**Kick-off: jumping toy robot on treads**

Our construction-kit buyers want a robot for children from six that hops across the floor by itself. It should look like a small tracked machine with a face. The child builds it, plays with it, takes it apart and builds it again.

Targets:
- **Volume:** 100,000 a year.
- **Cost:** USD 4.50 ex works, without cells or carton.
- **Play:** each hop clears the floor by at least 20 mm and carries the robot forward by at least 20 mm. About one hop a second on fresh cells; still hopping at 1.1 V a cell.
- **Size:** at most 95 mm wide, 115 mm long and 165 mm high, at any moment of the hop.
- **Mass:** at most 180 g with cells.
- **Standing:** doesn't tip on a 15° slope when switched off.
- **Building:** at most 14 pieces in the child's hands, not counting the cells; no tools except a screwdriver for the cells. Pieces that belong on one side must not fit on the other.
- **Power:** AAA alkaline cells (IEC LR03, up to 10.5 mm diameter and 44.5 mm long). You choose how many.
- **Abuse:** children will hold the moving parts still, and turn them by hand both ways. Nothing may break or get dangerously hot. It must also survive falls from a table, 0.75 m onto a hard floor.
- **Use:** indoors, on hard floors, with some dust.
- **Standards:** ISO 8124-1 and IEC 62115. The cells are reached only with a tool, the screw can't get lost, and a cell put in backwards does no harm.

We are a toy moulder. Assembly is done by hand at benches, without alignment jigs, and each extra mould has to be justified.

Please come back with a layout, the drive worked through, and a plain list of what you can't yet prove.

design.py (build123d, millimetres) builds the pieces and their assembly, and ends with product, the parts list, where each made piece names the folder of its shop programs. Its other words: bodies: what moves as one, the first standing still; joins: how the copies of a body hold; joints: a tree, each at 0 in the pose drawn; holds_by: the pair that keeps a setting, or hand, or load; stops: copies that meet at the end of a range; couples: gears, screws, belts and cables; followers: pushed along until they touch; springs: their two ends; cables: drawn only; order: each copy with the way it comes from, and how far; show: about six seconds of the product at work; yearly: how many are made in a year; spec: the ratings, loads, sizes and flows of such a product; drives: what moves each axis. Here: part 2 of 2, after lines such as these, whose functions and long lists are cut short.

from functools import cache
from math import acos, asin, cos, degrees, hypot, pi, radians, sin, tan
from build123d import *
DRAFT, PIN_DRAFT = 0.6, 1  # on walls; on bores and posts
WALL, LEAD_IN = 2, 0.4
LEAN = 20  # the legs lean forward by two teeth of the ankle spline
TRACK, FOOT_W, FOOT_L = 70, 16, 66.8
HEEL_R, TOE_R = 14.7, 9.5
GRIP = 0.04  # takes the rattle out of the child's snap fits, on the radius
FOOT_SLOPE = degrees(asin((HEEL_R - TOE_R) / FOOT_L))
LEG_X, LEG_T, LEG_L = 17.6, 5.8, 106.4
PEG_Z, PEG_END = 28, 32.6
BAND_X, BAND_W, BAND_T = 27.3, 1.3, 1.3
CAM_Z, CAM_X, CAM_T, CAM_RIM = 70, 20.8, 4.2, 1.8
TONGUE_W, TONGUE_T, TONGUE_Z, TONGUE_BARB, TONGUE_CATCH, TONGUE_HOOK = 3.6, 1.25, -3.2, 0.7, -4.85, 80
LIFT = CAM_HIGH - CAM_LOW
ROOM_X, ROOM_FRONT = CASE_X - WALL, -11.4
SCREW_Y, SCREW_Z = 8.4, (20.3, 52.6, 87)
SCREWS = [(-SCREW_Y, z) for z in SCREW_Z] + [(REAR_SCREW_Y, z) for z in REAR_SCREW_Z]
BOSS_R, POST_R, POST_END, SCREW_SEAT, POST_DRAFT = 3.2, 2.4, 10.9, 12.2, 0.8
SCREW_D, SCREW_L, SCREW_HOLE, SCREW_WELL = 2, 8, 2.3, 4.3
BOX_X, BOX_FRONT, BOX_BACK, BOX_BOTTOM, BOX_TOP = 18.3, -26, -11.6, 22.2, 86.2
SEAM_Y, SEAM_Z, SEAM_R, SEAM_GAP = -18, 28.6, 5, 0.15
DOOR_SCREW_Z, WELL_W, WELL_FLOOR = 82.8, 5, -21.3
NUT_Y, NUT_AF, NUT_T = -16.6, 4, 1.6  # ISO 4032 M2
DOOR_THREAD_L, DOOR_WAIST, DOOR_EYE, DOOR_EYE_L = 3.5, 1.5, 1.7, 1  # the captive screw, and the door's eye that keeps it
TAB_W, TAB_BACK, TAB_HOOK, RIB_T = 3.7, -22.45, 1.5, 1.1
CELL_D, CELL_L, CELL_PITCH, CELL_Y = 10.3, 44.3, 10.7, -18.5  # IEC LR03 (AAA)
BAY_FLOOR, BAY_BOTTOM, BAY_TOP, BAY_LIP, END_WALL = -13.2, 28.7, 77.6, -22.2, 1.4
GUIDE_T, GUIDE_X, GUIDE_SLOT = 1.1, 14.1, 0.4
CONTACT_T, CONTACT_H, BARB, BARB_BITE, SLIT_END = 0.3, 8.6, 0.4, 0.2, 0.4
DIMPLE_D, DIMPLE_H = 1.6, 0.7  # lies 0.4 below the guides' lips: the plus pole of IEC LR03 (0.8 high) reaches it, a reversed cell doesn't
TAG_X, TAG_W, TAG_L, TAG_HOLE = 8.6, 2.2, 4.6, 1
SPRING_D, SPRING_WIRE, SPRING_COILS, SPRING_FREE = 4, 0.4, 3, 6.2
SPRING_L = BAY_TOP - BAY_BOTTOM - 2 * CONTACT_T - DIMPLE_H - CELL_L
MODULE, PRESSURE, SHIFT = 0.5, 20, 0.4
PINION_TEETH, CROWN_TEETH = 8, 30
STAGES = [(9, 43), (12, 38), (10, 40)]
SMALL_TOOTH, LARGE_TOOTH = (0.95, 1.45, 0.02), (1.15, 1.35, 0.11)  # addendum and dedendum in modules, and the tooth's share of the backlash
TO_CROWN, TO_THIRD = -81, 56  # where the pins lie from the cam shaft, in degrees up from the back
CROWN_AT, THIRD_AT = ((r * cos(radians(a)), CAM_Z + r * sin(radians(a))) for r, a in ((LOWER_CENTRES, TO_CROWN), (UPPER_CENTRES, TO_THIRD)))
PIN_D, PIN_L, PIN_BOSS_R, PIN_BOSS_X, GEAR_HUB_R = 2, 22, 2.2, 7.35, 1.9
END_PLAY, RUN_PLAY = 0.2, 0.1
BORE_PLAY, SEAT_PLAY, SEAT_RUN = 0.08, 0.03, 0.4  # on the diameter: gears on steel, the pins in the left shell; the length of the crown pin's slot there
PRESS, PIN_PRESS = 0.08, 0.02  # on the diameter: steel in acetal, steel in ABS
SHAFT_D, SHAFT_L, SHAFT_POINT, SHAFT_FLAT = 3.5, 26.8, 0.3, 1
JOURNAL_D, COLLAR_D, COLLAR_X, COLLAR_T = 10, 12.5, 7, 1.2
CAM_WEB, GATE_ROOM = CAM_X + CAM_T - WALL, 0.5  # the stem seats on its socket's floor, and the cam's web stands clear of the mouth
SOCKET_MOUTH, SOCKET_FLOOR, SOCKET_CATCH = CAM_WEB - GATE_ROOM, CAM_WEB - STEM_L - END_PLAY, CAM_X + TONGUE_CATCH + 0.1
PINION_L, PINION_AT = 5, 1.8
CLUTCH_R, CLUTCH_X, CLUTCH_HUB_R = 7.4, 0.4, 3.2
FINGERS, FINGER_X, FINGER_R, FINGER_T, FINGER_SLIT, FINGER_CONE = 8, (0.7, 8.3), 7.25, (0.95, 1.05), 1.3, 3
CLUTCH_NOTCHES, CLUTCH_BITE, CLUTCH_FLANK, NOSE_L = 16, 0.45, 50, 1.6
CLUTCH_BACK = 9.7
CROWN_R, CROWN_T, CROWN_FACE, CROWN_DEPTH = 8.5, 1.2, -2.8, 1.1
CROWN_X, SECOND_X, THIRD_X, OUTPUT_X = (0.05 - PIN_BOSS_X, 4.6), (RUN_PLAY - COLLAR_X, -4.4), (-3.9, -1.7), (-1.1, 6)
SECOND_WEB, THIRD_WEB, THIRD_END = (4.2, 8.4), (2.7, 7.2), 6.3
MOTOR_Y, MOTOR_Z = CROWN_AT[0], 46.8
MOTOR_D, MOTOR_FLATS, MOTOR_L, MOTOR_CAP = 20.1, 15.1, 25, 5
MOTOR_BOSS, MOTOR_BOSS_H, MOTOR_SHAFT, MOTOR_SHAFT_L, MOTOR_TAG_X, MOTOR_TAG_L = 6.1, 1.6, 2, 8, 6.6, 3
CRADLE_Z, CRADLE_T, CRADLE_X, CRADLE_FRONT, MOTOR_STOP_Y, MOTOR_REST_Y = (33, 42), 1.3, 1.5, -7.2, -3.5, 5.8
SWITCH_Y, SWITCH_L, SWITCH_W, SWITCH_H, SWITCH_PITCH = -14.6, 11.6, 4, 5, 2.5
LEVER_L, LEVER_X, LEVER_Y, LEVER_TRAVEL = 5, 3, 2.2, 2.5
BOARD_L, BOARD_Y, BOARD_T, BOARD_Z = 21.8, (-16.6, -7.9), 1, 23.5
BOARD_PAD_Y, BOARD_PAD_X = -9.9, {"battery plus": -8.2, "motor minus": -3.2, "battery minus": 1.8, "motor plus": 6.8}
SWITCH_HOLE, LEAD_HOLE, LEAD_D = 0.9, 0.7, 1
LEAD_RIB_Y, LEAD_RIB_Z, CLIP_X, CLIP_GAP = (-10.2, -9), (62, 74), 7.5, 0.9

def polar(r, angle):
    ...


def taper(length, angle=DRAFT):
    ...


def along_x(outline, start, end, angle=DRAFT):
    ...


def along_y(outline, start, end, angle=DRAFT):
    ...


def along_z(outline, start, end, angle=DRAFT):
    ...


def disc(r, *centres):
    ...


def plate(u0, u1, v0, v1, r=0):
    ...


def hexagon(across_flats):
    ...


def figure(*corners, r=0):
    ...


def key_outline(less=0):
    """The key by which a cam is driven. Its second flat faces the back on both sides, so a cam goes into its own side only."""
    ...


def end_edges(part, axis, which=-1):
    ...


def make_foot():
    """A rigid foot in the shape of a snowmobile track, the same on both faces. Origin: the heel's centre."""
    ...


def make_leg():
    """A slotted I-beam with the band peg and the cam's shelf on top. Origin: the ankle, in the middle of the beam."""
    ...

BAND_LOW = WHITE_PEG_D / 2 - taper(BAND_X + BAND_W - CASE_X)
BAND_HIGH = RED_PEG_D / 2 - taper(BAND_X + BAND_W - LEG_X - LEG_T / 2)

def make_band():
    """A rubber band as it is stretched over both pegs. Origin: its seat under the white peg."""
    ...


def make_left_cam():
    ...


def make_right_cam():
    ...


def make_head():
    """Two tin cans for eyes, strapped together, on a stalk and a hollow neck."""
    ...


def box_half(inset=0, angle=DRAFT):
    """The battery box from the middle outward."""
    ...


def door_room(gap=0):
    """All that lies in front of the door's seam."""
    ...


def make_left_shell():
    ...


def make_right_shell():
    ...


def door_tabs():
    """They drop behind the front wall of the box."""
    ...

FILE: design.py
@cache
def make_battery_door():
    """The front of the battery box: two tabs hook in below, one screw holds it on top."""
    with BuildSketch() as well:
        with Locations((0, DOOR_SCREW_Z + 5)):
            SlotCenterToCenter(10, WELL_W, rotation=90)
    with BuildSketch() as well_wall:
        offset(well.sketch, 1.1)
    with BuildPart() as door:
        add(box_half(0, 0))
        mirror(about=Plane.YZ)
        add(door_room(SEAM_GAP), mode=Mode.INTERSECT)
        hollow = box_half(WALL, 0)
        add(hollow + hollow.mirror(Plane.YZ) - along_y(well_wall.sketch, BOX_FRONT, SEAM_Y), mode=Mode.SUBTRACT)
        add(along_y(well.sketch, BOX_FRONT, WELL_FLOOR), mode=Mode.SUBTRACT)
        # The screw's thread is run through the eye once, and then stays behind it; undone, it draws back into the wider hole
        add(along_y(disc(DOOR_EYE / 2, (0, DOOR_SCREW_Z)), WELL_FLOOR, SEAM_Y, 0), mode=Mode.SUBTRACT)
        add(along_y(disc(SCREW_HOLE / 2, (0, DOOR_SCREW_Z)), WELL_FLOOR + DOOR_EYE_L, SEAM_Y, 0), mode=Mode.SUBTRACT)
        # Ribs between the cells, a rib that shuts the bay's upper end, and the tabs
        for x in (-CELL_PITCH / 2, CELL_PITCH / 2):
            add(along_y(plate(x - RIB_T / 2, x + RIB_T / 2, SEAM_Z + 2, BAY_TOP - 6), BOX_FRONT + 1, BAY_LIP - 0.3))
        add(along_y(plate(-GUIDE_X + 1, GUIDE_X - 1, BAY_TOP - 0.9, BAY_TOP + 0.3), BOX_FRONT + 1.5, BAY_LIP - 0.15))
        add(door_tabs())
    return door.part


# ---------------------------------------------------------------- gearing

def gear_outline(teeth, shift, first, addendum, dedendum, thinner=0):
    """Involute teeth; first is the angle of one tooth."""
    pitch, alpha = MODULE * teeth / 2, radians(PRESSURE)
    base, tip, root = pitch * cos(alpha), pitch + MODULE * (addendum + shift), pitch - MODULE * (dedendum - shift)
    low = max(base, root)

    def flank(r, centre, way):
        roll = acos(base / max(r, base))
        return polar(r, centre + way * degrees((pi / 2 + 2 * shift * tan(alpha) - thinner / MODULE) / teeth + tan(alpha) - alpha - tan(roll) + roll))

    with BuildSketch() as outline:
        with BuildLine():
            for k in range(teeth):
                centre = first + 360 * k / teeth
                for way in (-1, 1):
                    ThreePointArc(*[flank(r, centre, way) for r in (low, (low + tip) / 2, tip)])
                    if root < base:
                        Line(flank(root, centre, way), flank(base, centre, way))
                Line(flank(tip, centre, -1), flank(tip, centre, 1))
                Line(flank(root, centre, 1), flank(root, centre + 360 / teeth, -1))
        make_face()
    return outline.sketch


def small_gear(teeth, toward, start, end):
    """A driving pinion, with a tooth toward its wheel."""
    return along_x(gear_outline(teeth, SHIFT, toward, *SMALL_TOOTH), start, end, 0)


def large_gear(teeth, toward, start, end):
    """A driven wheel, with a gap toward its pinion."""
    return along_x(gear_outline(teeth, -SHIFT, toward + 180 / teeth, *LARGE_TOOTH), start, end, 0)


def ring(inner, outer):
    with BuildSketch() as outline:
        Circle(outer)
        Circle(inner, mode=Mode.SUBTRACT)
    return outline.sketch


@cache
def make_motor_pinion():
    with BuildPart() as pinion:
        extrude(gear_outline(PINION_TEETH, 0.3, 180, 0.85, 1.1), PINION_L)
        add(along_z(disc((MOTOR_SHAFT - PRESS) / 2), 0, PINION_L, 0), mode=Mode.SUBTRACT)
    return pinion.part


@cache
def make_crown_gear():
    """Turns the drive from along the torso to across it."""
    inner, outer = MODULE * CROWN_TEETH / 2 - 0.1, CROWN_R - 0.05
    face, tip, back = CROWN_FACE, CROWN_FACE + CROWN_DEPTH, CROWN_FACE - CROWN_T
    tooth = along_z(figure((face, -0.6), (tip, -0.14), (tip, 0.14), (face, 0.6)), -outer, -inner, 0)
    with BuildPart() as gear:
        add(along_x(disc(CROWN_R), back, face, 0))
        add([tooth.rotate(Axis.X, (k + 0.5) * 360 / CROWN_TEETH) for k in range(CROWN_TEETH)])
        add(small_gear(STAGES[0][0], TO_CROWN + 180, CROWN_X[0], back))
        add(along_x(disc(GEAR_HUB_R), face, CROWN_X[1]))
        add(along_x(disc((PIN_D + BORE_PLAY) / 2), *CROWN_X, 0), mode=Mode.SUBTRACT)
    return gear.part


@cache
def make_second_gear():
    """Turns freely on the round middle of the cam shaft."""
    start, end = SECOND_X
    with BuildPart() as gear:
        add(large_gear(STAGES[0][1], TO_CROWN, start, end))
        add(along_x(ring(*SECOND_WEB), start, start + 1, 0), mode=Mode.SUBTRACT)
        add(small_gear(STAGES[1][0], TO_THIRD, end, OUTPUT_X[0] - END_PLAY))
        add(along_x(disc((SHAFT_D + BORE_PLAY) / 2), start, 0, 0), mode=Mode.SUBTRACT)
    return gear.part


@cache
def make_third_gear():
    start, end = THIRD_X
    with BuildPart() as gear:
        add(large_gear(STAGES[1][1], TO_THIRD + 180, start, end))
        add(along_x(ring(*THIRD_WEB), start, start + 0.8, 0), mode=Mode.SUBTRACT)
        add(small_gear(STAGES[2][0], TO_THIRD + 180, end, THIRD_END))
        add(along_x(disc((PIN_D + BORE_PLAY) / 2), start, THIRD_END, 0), mode=Mode.SUBTRACT)
    return gear.part


def clutch_noses(count, play=0, deeper=0):
    """Wedges with the same flank on both sides, which stand out through the clutch's circle."""
    root, tip = CLUTCH_R - 0.6, CLUTCH_R + CLUTCH_BITE + deeper
    wide, narrow = (0.25 + play + taper(CLUTCH_R + CLUTCH_BITE - r, 90 - CLUTCH_FLANK) for r in (root, tip))
    with BuildSketch() as noses:
        with PolarLocations(0, count):
            add(figure((root, -wide), (tip, -narrow), (tip, narrow), (root, wide)))
    return noses.sketch


@cache
def make_output_gear():
    """A toothed cup with the notches of the overload clutch inside, on a hub that is longer than its teeth."""
    start, end = OUTPUT_X
    with BuildPart() as gear:
        add(large_gear(STAGES[2][1], TO_THIRD, start, end))
        add(along_x(disc(CLUTCH_R) + clutch_noses(CLUTCH_NOTCHES, 0.03, 0.08), CLUTCH_X, end, 0), mode=Mode.SUBTRACT)
        add(along_x(disc(CLUTCH_R + CLUTCH_BITE + 0.15), end, end - 1.2, 30), mode=Mode.SUBTRACT)  # leads the noses in
        add(along_x(disc(CLUTCH_HUB_R), CLUTCH_X, COLLAR_X - RUN_PLAY))
        add(along_x(disc((SHAFT_D + BORE_PLAY) / 2), start, COLLAR_X, 0), mode=Mode.SUBTRACT)
    return gear.part


def shaft_outline(less=0):
    """The cam shaft's section at its ends."""
    with BuildSketch() as outline:
        Circle(SHAFT_D / 2 - less)
        add(plate(-SHAFT_D, SHAFT_D, -SHAFT_D, less - SHAFT_FLAT), mode=Mode.SUBTRACT)
    return outline.sketch


@cache
def make_cam_shaft():
    """The flats at its ends lie in one plane and set both cams in one phase; it goes in either way round."""
    with BuildPart() as shaft:
        Cylinder(SHAFT_D / 2, SHAFT_L)
        chamfer(shaft.edges().filter_by(GeomType.CIRCLE), SHAFT_POINT)
        flat = plate(-SHAFT_D, SHAFT_D, -SHAFT_D, -SHAFT_FLAT)
        add([along_z(flat, way * (COLLAR_X - END_PLAY), way * SHAFT_L / 2, 0) for way in (1, -1)], mode=Mode.SUBTRACT)
    return shaft.part


def socket_window():
    """The cam's barb drops into it."""
    return along_z(plate(SOCKET_FLOOR, SOCKET_CATCH, -TONGUE_W / 2 - 0.1, TONGUE_W / 2 + 0.1), TONGUE_Z + 0.1, -2 * COLLAR_D, 0)


def journal(collar, start):
    """An end of the cam shaft, drawn for +x: on its collar stands the journal, with the keyed socket for a cam. The shaft is pressed down to the floor of a blind bore."""
    channel = TONGUE_W / 2 + 0.2
    with BuildPart() as end:
        add([collar, along_x(disc(JOURNAL_D / 2), start, SOCKET_MOUTH)])
        chamfer(end_edges(end.part, Axis.X), LEAD_IN)
        socket = key_outline(GRIP / 2) + plate(-channel, channel, TONGUE_Z - 0.05 - taper(CAM_WEB - SOCKET_CATCH, PIN_DRAFT), 0)
        add(along_x(socket, CAM_WEB, SOCKET_FLOOR, PIN_DRAFT), mode=Mode.SUBTRACT)
        add(along_x(plate(-channel, channel, -JOURNAL_D, 0), SOCKET_MOUTH, CAM_X - END_PLAY, PIN_DRAFT), mode=Mode.SUBTRACT)
        add(socket_window(), mode=Mode.SUBTRACT)
        add([along_x(shaft_outline(PRESS / 2), COLLAR_X, SHAFT_L / 2, 0), along_x(shaft_outline(-0.3), COLLAR_X, COLLAR_X + 0.7, 30)], mode=Mode.SUBTRACT)
    return end.part


@cache
def make_shaft_end():
    """The right end of the cam shaft. Origin: the shaft's middle."""
    with BuildPart() as end:
        add(journal(along_x(disc(COLLAR_D / 2), COLLAR_X, COLLAR_X + COLLAR_T, 0), COLLAR_X + COLLAR_T))
        mirror(about=Plane.YZ, mode=Mode.REPLACE)
    return end.part


def finger_cone(end):
    """The outside of the clutch's fingers, from their tips to end."""
    return along_x(disc(FINGER_R), FINGER_X[0], end, FINGER_CONE)


@cache
def make_clutch_hub():
    """The left end of the cam shaft. Eight straight fingers, 2.2 N each, let go of the output gear's greased notches at about 0.17 N m in either direction:
    above the 0.11 that a crouch asks, and below the 0.23 at which the motor stalls. In their notches they are at rest. Origin: the shaft's middle."""
    tip, root = FINGER_X
    slit = plate(CLUTCH_HUB_R + 1, CLUTCH_R + 1, -FINGER_SLIT / 2, FINGER_SLIT / 2)
    with BuildPart() as crown:
        add(finger_cone(CLUTCH_BACK))
        add(along_x(clutch_noses(FINGERS), tip, tip + NOSE_L, 5))
        add(along_x(disc(FINGER_R - FINGER_T[0]), tip, root, FINGER_CONE + degrees((FINGER_T[1] - FINGER_T[0]) / (root - tip))), mode=Mode.SUBTRACT)
        add([along_x(slit.rotate(Axis.Z, (k + 0.5) * 360 / FINGERS), tip, root) for k in range(FINGERS)], mode=Mode.SUBTRACT)
        add(along_x(disc(CLUTCH_HUB_R), root, COLLAR_X))
    with BuildPart() as clutch:
        add(journal(crown.part, CLUTCH_BACK))
    return clutch.part


# ---------------------------------------------------------------- electrics

CONTACT_REAR = BAY_FLOOR - CELL_Y - 0.05
CONTACT_FRONT = CONTACT_REAR - CONTACT_H


def barbed_edges():
    """The edges by which a contact grips between two guides: the outer from front to rear, the inner from rear to the barb's heel. y = 0 is the cells' axis."""
    inner, outer = (CELL_PITCH + GUIDE_T) / 2 + BARB - BARB_BITE, GUIDE_X - BARB + BARB_BITE
    return ([(outer, CONTACT_FRONT), (outer, 1.4), (outer + BARB, 1.6), (outer, 2.6), (outer, CONTACT_REAR - 1.3), (outer - 1.6, CONTACT_REAR)],
            [(inner + 1, CONTACT_REAR), (inner, CONTACT_REAR - 1), (inner, 2.6), (inner - BARB, 1.6), (inner, 1.4)])


def bridge_corners():
    outer, inner = barbed_edges()
    edge = (CELL_PITCH - GUIDE_T) / 2 - 0.2
    middle = [(inner[-1][0], SLIT_END), (edge, SLIT_END), (edge, CONTACT_REAR), (1 - edge, CONTACT_REAR), (-edge, CONTACT_REAR - 1), (-edge, CONTACT_FRONT)]
    return [(-x, y) for x, y in reversed(outer + inner + middle)]


def end_corners():
    outer, inner = barbed_edges()
    left, right = TAG_X - TAG_W / 2, TAG_X + TAG_W / 2
    tag = [(right, CONTACT_REAR), (right, CONTACT_REAR + TAG_L), (left, CONTACT_REAR + TAG_L), (left, CONTACT_REAR)]
    return outer + tag + inner[1:] + [(inner[-1][0], CONTACT_FRONT)]


TAG_EYE = (TAG_X, CONTACT_REAR + TAG_L - 1.15)
BRIDGE_POLES, END_POLES = [(0, 0), (-CELL_PITCH, 0)], [(CELL_PITCH, 0)]


def contact(outline, poles):
    """A dimple at each pole meets a cell's plus, or centres a spring."""
    with BuildPart() as sheet:
        extrude(outline, CONTACT_T)
        for z, mode in ((CONTACT_T, Mode.ADD), (0, Mode.SUBTRACT)):
            with Locations(*[(x, y, z) for x, y in poles]):
                Cone(DIMPLE_D / 2 + DIMPLE_H, DIMPLE_D / 2, DIMPLE_H, align=(Align.CENTER, Align.CENTER, Align.MIN), mode=mode)
    return sheet.part


@cache
def make_bridge_contact():
    return contact(figure(*bridge_corners()), BRIDGE_POLES)


@cache
def make_end_contact():
    """Its solder tag reaches through the bay's floor."""
    return contact(figure(*end_corners()) - disc(TAG_HOLE / 2, TAG_EYE), END_POLES)


@cache
def make_cell_spring():
    with BuildPart() as spring:
        extrude(ring(SPRING_D / 2 - SPRING_WIRE, SPRING_D / 2), SPRING_L)
    return spring.part


@cache
def make_switch_board():
    """Carries the switch below, and the resettable fuse, the motor's capacitor and the leads above."""
    with BuildPart() as board:
        with BuildSketch():
            add(plate(-BOARD_L / 2, BOARD_L / 2, *BOARD_Y))
            add(disc(SWITCH_HOLE / 2, *[(k * SWITCH_PITCH, SWITCH_Y) for k in (-1, 0, 1)]), mode=Mode.SUBTRACT)
            add(disc(LEAD_HOLE / 2, *[(x, BOARD_PAD_Y) for x in BOARD_PAD_X.values()]), mode=Mode.SUBTRACT)
        extrude(amount=BOARD_T)
    return board.part


# ---------------------------------------------------------------- bought parts

LOW = (Align.CENTER, Align.CENTER, Align.MIN)
HIGH = (Align.CENTER, Align.CENTER, Align.MAX)


@cache
def make_motor():
    """Size 130 can: its front on z = 0, flats toward y."""
    with BuildPart() as motor:
        for less, start, end in ((0, 0, MOTOR_CAP - MOTOR_L), (0.5, MOTOR_CAP - MOTOR_L, -MOTOR_L)):
            add(along_z(disc(MOTOR_D / 2 - less) & plate(-MOTOR_D, MOTOR_D, less - MOTOR_FLATS / 2, MOTOR_FLATS / 2 - less), start, end, 0))
        fillet(end_edges(motor.part, Axis.Z), 0.9)
        Cylinder(MOTOR_BOSS / 2, MOTOR_BOSS_H, align=LOW)
        Cylinder(MOTOR_SHAFT / 2 + 0.02, 2 * MOTOR_BOSS_H + 2, mode=Mode.SUBTRACT)
        with Locations((0, 0, -MOTOR_L)):
            Cylinder(MOTOR_BOSS / 2, MOTOR_TAG_L / 2, align=HIGH)
            with Locations((-MOTOR_TAG_X, 0), (MOTOR_TAG_X, 0)):
                Box(0.4, 2, MOTOR_TAG_L, align=HIGH)
    return motor.part


@cache
def make_motor_shaft():
    with BuildPart() as shaft:
        add(along_z(disc(MOTOR_SHAFT / 2), -MOTOR_BOSS_H - 0.9, MOTOR_SHAFT_L, 0))
        chamfer(end_edges(shaft.part, Axis.Z), 0.2)
    return shaft.part


@cache
def make_switch():
    """Slide switch: it seats on the board at z = 0."""
    with BuildPart() as switch:
        Box(SWITCH_L - 0.4, SWITCH_W - 0.4, SWITCH_H, align=LOW)
        with Locations((0, 0, SWITCH_H)):
            Box(SWITCH_L, SWITCH_W, SWITCH_H - 0.8, align=HIGH)
            Box(LEVER_X + LEVER_TRAVEL + 0.1, LEVER_Y + 0.1, 2, mode=Mode.SUBTRACT)
        with GridLocations(SWITCH_PITCH, 0, 3, 1):
            Box(0.6, 0.4, 2.4, align=HIGH)
    return switch.part


@cache
def make_switch_lever():
    """Drawn at off."""
    with BuildPart() as lever:
        with Locations((-LEVER_TRAVEL / 2, 0, SWITCH_H - 0.95)):
            Box(LEVER_X, LEVER_Y, LEVER_L + 0.95, align=LOW)
    return lever.part


@cache
def make_cell():
    with BuildPart() as cell:
        Cylinder(CELL_D / 2, CELL_L - 1.2, align=LOW)
        chamfer(cell.edges().filter_by(GeomType.CIRCLE), 0.4)
        Cylinder(1.85, CELL_L, align=LOW)
    return cell.part


def pan_screw(head_d, head_h, point, point_d):
    """A pan head screw with a cross recess; its thread is left at the major diameter."""
    with BuildPart() as screw:
        Cylinder(head_d / 2, head_h, align=LOW)
        fillet(end_edges(screw.part, Axis.Z), 0.8)
        Cylinder(SCREW_D / 2, SCREW_L - point, align=HIGH)
        with Locations((0, 0, point - SCREW_L)):
            Cone(point_d / 2, SCREW_D / 2, point, align=HIGH)
        for turn in (0, 90):
            add(along_y(figure((-1.15, head_h), (-0.3, head_h - 1.1), (0.3, head_h - 1.1), (1.15, head_h)), -0.25, 0.25, 0).rotate(Axis.Z, turn), mode=Mode.SUBTRACT)
    return screw.part


@cache
def make_shell_screw():
    return pan_screw(3.8, 1.66, 1.6, 0.4)


@cache
def make_door_screw():
    """A captive screw: its shank is waisted between head and thread."""
    with BuildPart() as screw:
        add(pan_screw(4.5, 1.5, 0.24, 1.5))
        add(along_z(ring(DOOR_WAIST / 2, SCREW_D), 0, DOOR_THREAD_L - SCREW_L, 0), mode=Mode.SUBTRACT)
    return screw.part


@cache
def make_door_nut():
    with BuildPart() as nut:
        extrude(hexagon(NUT_AF) - disc(SCREW_D / 2), NUT_T)
    return nut.part


@cache
def make_gear_pin():
    with BuildPart() as pin:
        Cylinder(PIN_D / 2, PIN_L, align=LOW)
        chamfer(pin.edges().filter_by(GeomType.CIRCLE), 0.2)
    return pin.part


# ---------------------------------------------------------------- assembly

LEG_FRAME = Pos(0, 0, HEEL_R) * Rot(LEAN, 0, 0)
SIDES = [LEG_FRAME, LEG_FRAME * Rot(0, 0, 180)]
ACROSS = Rot(0, 90, 0)
BAY_ENDS = [LEG_FRAME * Pos(0, CELL_Y, BAY_BOTTOM), LEG_FRAME * Pos(0, CELL_Y, BAY_TOP) * Rot(0, 180, 0)]  # z points to the cells
MINUS_POLES = [BAY_ENDS[k % 2] * Pos((1 - k) * CELL_PITCH, 0, CONTACT_T) for k in range(3)]
MOTOR_PLACE = LEG_FRAME * Pos(0, MOTOR_Y, MOTOR_Z)
SWITCH_PLACE = LEG_FRAME * Pos(0, SWITCH_Y, BOARD_Z) * Rot(180, 0, 0)

if __name__ == "__main__":
    assembly = Compound(children=[
        *[Pos(side * TRACK / 2, 0, HEEL_R) * Rot(FOOT_SLOPE, 0, 0) * make_foot() for side in (1, -1)],  # Foot
        *[side * Pos(LEG_X, 0, 0) * make_leg() for side in SIDES],  # Leg
        *[side * Pos(BAND_X + (k + 0.5) * BAND_W, 0, PEG_Z - BAND_LOW) * make_band() for side in SIDES for k in (0, 1)],  # Rubber band
        LEG_FRAME * Pos(CAM_X, 0, CAM_Z) * make_left_cam(),  # Left cam-1
        LEG_FRAME * Pos(-CAM_X, 0, CAM_Z) * make_right_cam(),  # Right cam-1
        LEG_FRAME * make_head(),  # Head-1
        LEG_FRAME * make_left_shell(),  # Left shell-1
        LEG_FRAME * make_right_shell(),  # Right shell-1
        *[LEG_FRAME * Pos(SCREW_SEAT, *at) * ACROSS * make_shell_screw() for at in SCREWS],  # Shell screw
        LEG_FRAME * make_battery_door(),  # Battery door-1
        LEG_FRAME * Pos(0, WELL_FLOOR, DOOR_SCREW_Z) * Rot(90, 0, 0) * make_door_screw(),  # Door screw-1
        LEG_FRAME * Pos(0, NUT_Y, DOOR_SCREW_Z) * Rot(-90, 0, 0) * make_door_nut(),  # Door nut-1
        MOTOR_PLACE * make_motor(),  # Motor-1
        MOTOR_PLACE * make_motor_shaft(),  # Motor shaft-1
        MOTOR_PLACE * Pos(0, 0, PINION_AT) * make_motor_pinion(),  # Motor pinion-1
        *[LEG_FRAME * Pos(-PIN_L / 2, *at) * ACROSS * make_gear_pin() for at in (CROWN_AT, THIRD_AT)],  # Gear pin
        LEG_FRAME * Pos(0, *CROWN_AT) * make_crown_gear(),  # Crown gear-1
        LEG_FRAME * Pos(0, 0, CAM_Z) * make_second_gear(),  # Second gear-1
        LEG_FRAME * Pos(0, *THIRD_AT) * make_third_gear(),  # Third gear-1
        LEG_FRAME * Pos(0, 0, CAM_Z) * make_output_gear(),  # Output gear-1
        LEG_FRAME * Pos(0, 0, CAM_Z) * make_clutch_hub(),  # Clutch hub-1
        LEG_FRAME * Pos(0, 0, CAM_Z) * ACROSS * Rot(0, 0, 90) * make_cam_shaft(),  # Cam shaft-1
        LEG_FRAME * Pos(0, 0, CAM_Z) * make_shaft_end(),  # Shaft end-1
        *[end * make_bridge_contact() for end in BAY_ENDS],  # Bridge contact
        *[end * make_end_contact() for end in BAY_ENDS],  # End contact
        *[pole * make_cell_spring() for pole in MINUS_POLES],  # Cell spring
        *[pole * Pos(0, 0, SPRING_L) * make_cell() for pole in MINUS_POLES],  # Cell
        LEG_FRAME * Pos(0, 0, BOARD_Z) * make_switch_board(),  # Switch board-1
        SWITCH_PLACE * make_switch(),  # Switch-1
        SWITCH_PLACE * make_switch_lever(),  # Switch lever-1
    ])


def at(x, y, z):
    """A point of the leg's frame, in the product's."""
    return [round(v, 3) for v in (LEG_FRAME * Pos(x, y, z)).position]


def way(x, y, z):
    return [round(v, 5) for v in Vector(x, y, z).normalized().rotate(Axis.X, LEAN)]


def made(material, finish, *names):
    return {name: {"folder": name.lower().replace(" ", "_"), "material": material, "finish": finish} for name in names}


def lead(finish, *points):
    return {"d": LEAD_D, "finish": finish, "through": [["torso", at(*p), way(*d)] for p, d in points]}


def motor_lead(finish, side):
    """It rises beside the motor, behind the board, and comes down on its pad."""
    pad, rise = BOARD_PAD_X["motor plus" if side > 0 else "motor minus"], side * 8.8
    return lead(finish, ((side * (MOTOR_TAG_X + 0.2), MOTOR_Y, MOTOR_Z - MOTOR_L - 2), (side, -1, 0)), ((rise, -2.2, 20.8), (0, -1, 0.7)), ((rise, -4, 24.6), (0, -0.2, 1)),
                (((rise + pad) / 2, -7.4, 27.4), (pad - rise, -5, 0)), ((pad, BOARD_PAD_Y, BOARD_Z + BOARD_T), (0, 0, -1)))


def put(copies, source, travel):
    return {"put": copies.split(", "), "from": source, "travel": travel}


LEFT, RIGHT, UP, DOWN, FRONT = [1, 0, 0], [-1, 0, 0], way(0, 0, 1), way(0, 0, -1), way(0, -1, 0)
GREY, RED, WHITE, BLACK, NATURAL = "#74777a plastic", "#c8102e plastic", "#ececf0 plastic", "#1c1c1e plastic", "#f2efe4 plastic"
MOTOR = "small brushed DC motor 130, 4.5 V, 18000 rpm, stall 2.5 mNm at 1.25 A, knurled shaft 2 x 8"
SWITCH = "slide switch SPDT, 11.6 x 4, 2.5 mm travel, lever 5, 1.5 A 6 V DC"
BAND_ENDS = [(side * (BAND_X + (k + 0.5) * BAND_W)) for side in (1, -1) for k in (0, 1)]
SHAFT_AT, TAG_Y = at(0, 0, CAM_Z), CELL_Y + TAG_EYE[1] + TAG_HOLE / 2  # a lead is hooked round the rim of its tag's eye
LEAD_X, CLIP_Y, CHANNEL_Y = ROOM_X - LEAD_D / 2 - 0.1, CRADLE_FRONT - CLIP_GAP / 2, (ROOM_FRONT + LEAD_RIB_Y[0]) / 2
RATED, STALL = 0.09, 0.228  # N m at the cams

product = {
    "name": "Pogo jumping toy robot",
    "yearly": 100000,
    "pieces": {
        **made("ABS", GREY, "Foot", "Head"),
        **made("ABS", RED, "Leg"),
        **made("acetal (POM)", BLACK, "Left cam", "Right cam"),
        **made("ABS", WHITE, "Left shell", "Right shell", "Battery door"),
        **made("acetal (POM)", NATURAL, "Motor pinion", "Crown gear", "Second gear", "Third gear", "Output gear", "Clutch hub", "Shaft end"),
        **made("cold-heading steel C10C", "nickel", "Cam shaft"),
        **made("steel DC01", "nickel", "Bridge contact", "End contact"),
        **made("spring steel", "nickel", "Cell spring"),
        **made("FR4", "green plastic", "Switch board"),
        "Motor": {"bought": MOTOR, "material": "steel", "finish": "zinc steel", "grams": 16.6},
        "Motor shaft": {"bought": MOTOR, "material": "steel", "finish": "steel", "grams": 0.25},
        "Switch": {"bought": SWITCH, "material": "zinc steel", "finish": "zinc steel", "grams": 0.51},
        "Switch lever": {"bought": SWITCH, "material": "pom", "finish": "black plastic", "grams": 0.05},
        "Rubber band": {"bought": "rubber band 65 x 1.5 x 1.5, natural rubber", "material": "rubber NR", "finish": "#e9b356 rubber", "grams": 0.3},
        "Cell": {"bought": "CELL AAA", "grams": 11.2},  # alkaline LR03
        "Gear pin": {"bought": f"ISO2338 {PIN_D}x{PIN_L}"},
        "Shell screw": {"bought": "TAPPING 2x8", "finish": "blackened steel"},
        "Door screw": {"bought": "captive truss head screw M2 x 8, cross recess, waist 1.5, thread 3.5", "material": "steel", "finish": "nickel", "grams": 0.28,
                       "threads": [{"male": True, "d": SCREW_D, "pitch": 0.4, "from": [0, 0, DOOR_THREAD_L - SCREW_L], "to": [0, 0, -SCREW_L]}]},
        "Door nut": {"bought": "ISO4032 M2"},
    },

    "bodies": {
        # Each leg slides by itself, and only the torso and the cams' common phase keep the two in step
        "legs": ["Foot-1", "Foot-2", "Leg-1", "Leg-2"],
        "torso": ["Left shell-1", "Right shell-1", "Head-1", "Battery door-1", "Door screw-1", "Door nut-1", "Motor-1", "Switch board-1", "Switch-1",
                  *[f"{name}-{k + 1}" for name, count in (("Shell screw", 5), ("Gear pin", 2), ("Bridge contact", 2), ("End contact", 2), ("Cell spring", 3), ("Cell", 3)) for k in range(count)]],
        # The output gear is loose on the shaft and turns it through the detent clutch, which slips only in overload
        "cam shaft": ["Cam shaft-1", "Shaft end-1", "Clutch hub-1", "Output gear-1", "Left cam-1", "Right cam-1"],
        "third gear": ["Third gear-1"],
        "second gear": ["Second gear-1"],
        "crown gear": ["Crown gear-1"],
        "rotor": ["Motor shaft-1", "Motor pinion-1"],
        "switch lever": ["Switch lever-1"],
    },
    "joins": [
        ["Foot-1", "Leg-1", "snap"], ["Foot-2", "Leg-2", "snap"], ["Head-1", "Left shell-1", "snap"], ["Head-1", "Right shell-1", "snap"],
        ["Left cam-1", "Clutch hub-1", "snap"], ["Right cam-1", "Shaft end-1", "snap"],
        # The contacts aren't gripped all round; two barbs on each bite into the guides
        ["Bridge contact-1", "Right shell-1", "press"], ["End contact-1", "Left shell-1", "press"],
        ["Bridge contact-2", "Left shell-1", "press"], ["End contact-2", "Right shell-1", "press"],
        ["Shaft end-1", "Cam shaft-1", "press"], ["Clutch hub-1", "Cam shaft-1", "press"],
        ["Gear pin-1", "Right shell-1", "press"], ["Gear pin-2", "Right shell-1", "press"],
        ["Motor pinion-1", "Motor shaft-1", "press"], ["Switch-1", "Switch board-1", "solder"],
        ["Cell spring-1", "End contact-1", "solder"], ["Cell spring-2", "Bridge contact-2", "solder"], ["Cell spring-3", "Bridge contact-1", "solder"],
    ],
    "joints": [
        # The white pegs end the stroke below, the stop blocks above
        {"name": "hop", "type": "slide", "on": "legs", "moves": "torso", "at": at(0, 0, PEG_Z), "axis": UP, "range": [-0.5, LIFT]},
        # Endless forward only; turned back, the cams' steps butt against the shelves
        {"name": "cams", "type": "hinge", "on": "torso", "moves": "cam shaft", "at": SHAFT_AT, "axis": LEFT},
        {"name": "third gear", "type": "hinge", "on": "torso", "moves": "third gear", "at": at(0, *THIRD_AT), "axis": LEFT},
        {"name": "second gear", "type": "hinge", "on": "torso", "moves": "second gear", "at": SHAFT_AT, "axis": LEFT},
        {"name": "crown gear", "type": "hinge", "on": "torso", "moves": "crown gear", "at": at(0, *CROWN_AT), "axis": LEFT},
        {"name": "rotor", "type": "hinge", "on": "torso", "moves": "rotor", "at": at(0, MOTOR_Y, MOTOR_Z), "axis": UP},
        {"name": "switch", "type": "slide", "on": "torso", "moves": "switch lever", "at": at(0, SWITCH_Y, BOARD_Z - SWITCH_H), "axis": LEFT,
         "range": [0, LEVER_TRAVEL], "holds_by": ["Switch lever-1", "Switch-1"]},
    ],
    "stops": [
        {"joint": "hop", "at": -0.5, "between": ["Left shell-1", "Leg-1"]},
        {"joint": "hop", "at": LIFT, "between": ["Left shell-1", "Leg-1"]},
        {"joint": "switch", "at": 0, "between": ["Switch lever-1", "Switch-1"]},
        {"joint": "switch", "at": LEVER_TRAVEL, "between": ["Switch lever-1", "Switch-1"]},
    ],
    "couples": [
        {"follows": "third gear", "drive": "cams", "ratio": -STAGES[2][1] / STAGES[2][0], "between": ["Third gear-1", "Output gear-1"]},
        {"follows": "second gear", "drive": "third gear", "ratio": -STAGES[1][1] / STAGES[1][0], "between": ["Second gear-1", "Third gear-1"]},
        {"follows": "crown gear", "drive": "second gear", "ratio": -STAGES[0][1] / STAGES[0][0], "between": ["Crown gear-1", "Second gear-1"]},
        {"follows": "rotor", "drive": "crown gear", "ratio": -CROWN_TEETH / PINION_TEETH, "between": ["Motor pinion-1", "Crown gear-1"]},
    ],
    # The right cam bears on its leg's shelf in the same way and carries half the load
    "followers": [{"joint": "hop", "between": ["Left cam-1", "Leg-1"], "toward": 1}],
    # The four bands pull 9 N at full crouch and 5.6 N at the stop blocks
    "springs": [{"copy": f"Rubber band-{k + 1}", "from": ["torso", at(x, 0, PEG_Z - BAND_LOW)], "to": ["legs", at(x, 0, LEG_L + BAND_HIGH)]} for k, x in enumerate(BAND_ENDS)],
    # Through 227:1 at 57 %: the motor's 0.7 mN m at best efficiency, and its 1.76 stalled on fresh cells (0.157 N m at the cams at 1.2 V a cell).
    # A turn asks 0.06 N m rms and 0.11 at most (0.15 with dusty cams); it hops once a second, and still crouches at 1.1 V a cell
    "drives": [{"joint": "cams", "by": ["Motor-1", "Motor shaft-1"], "rated": RATED, "peak": STALL, "speed": 475}],
    # One rail: 4.5 V from three AAA cells in series; 0.35 A rms (0.38 on tired cells), 0.5 A in the crouch, 0.96 A stalled.
    # Plus plate - red lead - board (resettable fuse, slide switch) - yellow lead - motor - blue lead - board - black lead - minus plate.
    # A jam slips the clutch; only on spent cells may the motor stall instead, at under 0.7 A. The fuse (holds 0.5 A, trips by 1 A) cuts off a short, or a seized motor on fresh cells.
    # 100 nF lies across the motor's leads. The switch is the only control and stop; there is no sensor, brake or driver. Leads are 26 AWG, soldered at both ends.
    "cables": [
        # It lies wholly in the right shell, and is pressed into its channel and three clips before the gears go in
        lead("red plastic", ((-TAG_X, TAG_Y, BAY_TOP - CONTACT_T), (0, 0, -1)), *[((-LEAD_X, CHANNEL_Y, z), (0, 0, -1)) for z in (LEAD_RIB_Z[1] - 0.5, LEAD_RIB_Z[0])],
             ((-LEAD_X, POST_R - SCREW_Y + CLIP_GAP / 2, SCREW_Z[1]), (0, 0, -1)), *[((-LEAD_X, CLIP_Y, z), (0, 0, -1)) for z in reversed(CRADLE_Z)],
             ((BOARD_PAD_X["battery plus"], BOARD_PAD_Y, BOARD_Z + BOARD_T), (0, 0, -1))),
        # The only lead between the halves. Its loop lets them lie open side by side, folds up in front of the motor, and is too short to reach a post or a gear
        lead("black plastic", ((TAG_X, TAG_Y, BAY_BOTTOM + CONTACT_T), (0, 0.3, 1)), ((LEAD_X - 0.5, CLIP_Y, CRADLE_Z[0]), (0, 0, 1)), ((LEAD_X - 0.5, CLIP_Y, CRADLE_Z[1]), (0, 0, 1)),
             ((5.5, -9, MOTOR_Z - 1.2), (-1, -0.2, 0)), ((BOARD_PAD_X["battery minus"], BOARD_PAD_Y, CRADLE_Z[1] - 0.5), (0, 0, -1)),
             ((BOARD_PAD_X["battery minus"], BOARD_PAD_Y, BOARD_Z + BOARD_T), (0, 0, -1))),
        motor_lead("yellow plastic", 1),
        motor_lead("blue plastic", -1),
    ],
    "order": [
        {"group": "motor", "steps": [{"put": ["Motor-1", "Motor shaft-1"]}, put("Motor pinion-1", UP, 10)]},
        {"group": "shaft", "steps": [{"put": ["Shaft end-1"]}, put("Cam shaft-1", LEFT, 15), put("Second gear-1", LEFT, 28)]},
        {"group": "board", "steps": [{"put": ["Switch board-1"]}, put("Switch-1, Switch lever-1", DOWN, 6)]},
        {"group": "lower bridge", "steps": [{"put": ["Bridge contact-1"]}, put("Cell spring-3", UP, 5)]},
        {"group": "upper bridge", "steps": [{"put": ["Bridge contact-2"]}, put("Cell spring-2", DOWN, 5)]},
        {"group": "minus contact", "steps": [{"put": ["End contact-1"]}, put("Cell spring-1", UP, 5)]},
        {"group": "left half", "steps": [{"put": ["Left shell-1"]}, put("@minus contact", FRONT, 20)]},
        {"put": ["Right shell-1"]},
        put("End contact-2", FRONT, 20),
        put("Gear pin-1, Gear pin-2", LEFT, 25),
        put("@board", LEFT, 36),
        put("@shaft", LEFT, 36),
        put("Crown gear-1", LEFT, 28),
        put("@motor", LEFT, 30),
        put("Third gear-1", LEFT, 28),
        put("Output gear-1", LEFT, 22),
        put("Clutch hub-1", LEFT, 20),  # pressed home against an anvil under the shaft end, which stands out of the shell
        put("Door nut-1", LEFT, 28),
        put("@left half", LEFT, 26),  # the black lead is soldered and gears and clutch are greased before it closes
        put(", ".join(f"Shell screw-{k + 1}" for k in range(len(SCREWS))), LEFT, 30),
        put("@lower bridge", FRONT, 20),
        put("@upper bridge", FRONT, 20),
        put("Cell-1, Cell-2, Cell-3", FRONT, 20),
        {"put": ["Battery door-1"], "path": [[2 * v for v in UP], [15 * v for v in FRONT]]},
        put("Door screw-1", FRONT, 15),  # its thread forms its way through the door's eye, and leaves it just before it takes the nut
        put("Leg-1", LEFT, 22),
        put("Left cam-1", LEFT, 22),
        put("Leg-2", RIGHT, 22),
        put("Right cam-1", RIGHT, 22),
        put("Foot-1", LEFT, 12),
        put("Foot-2", RIGHT, 12),
        put("Head-1", UP, 26),
        # Each band is hooked on one peg and stretched over the other
        put("Rubber band-1", LEFT, 20),
        put("Rubber band-2", LEFT, 20),
        put("Rubber band-3", RIGHT, 20),
        put("Rubber band-4", RIGHT, 20),
    ],
    "show": [{"move": {"switch": LEVER_TRAVEL}, "seconds": 0.5}, {"move": {"cams": 1800}, "seconds": 5, "steady": True}, {"move": {"switch": 0}, "seconds": 0.5}],
    "spec": {
        "grams": 150,
        "volts": 4.5,
        "watts": 1.5,
        "use": "toy",
        "work": [{"drive": "cams", "by": "motor", "out": "hop", "travel": LIFT, "newtons": 9, "rated": 1000 * RATED}],
    },
}
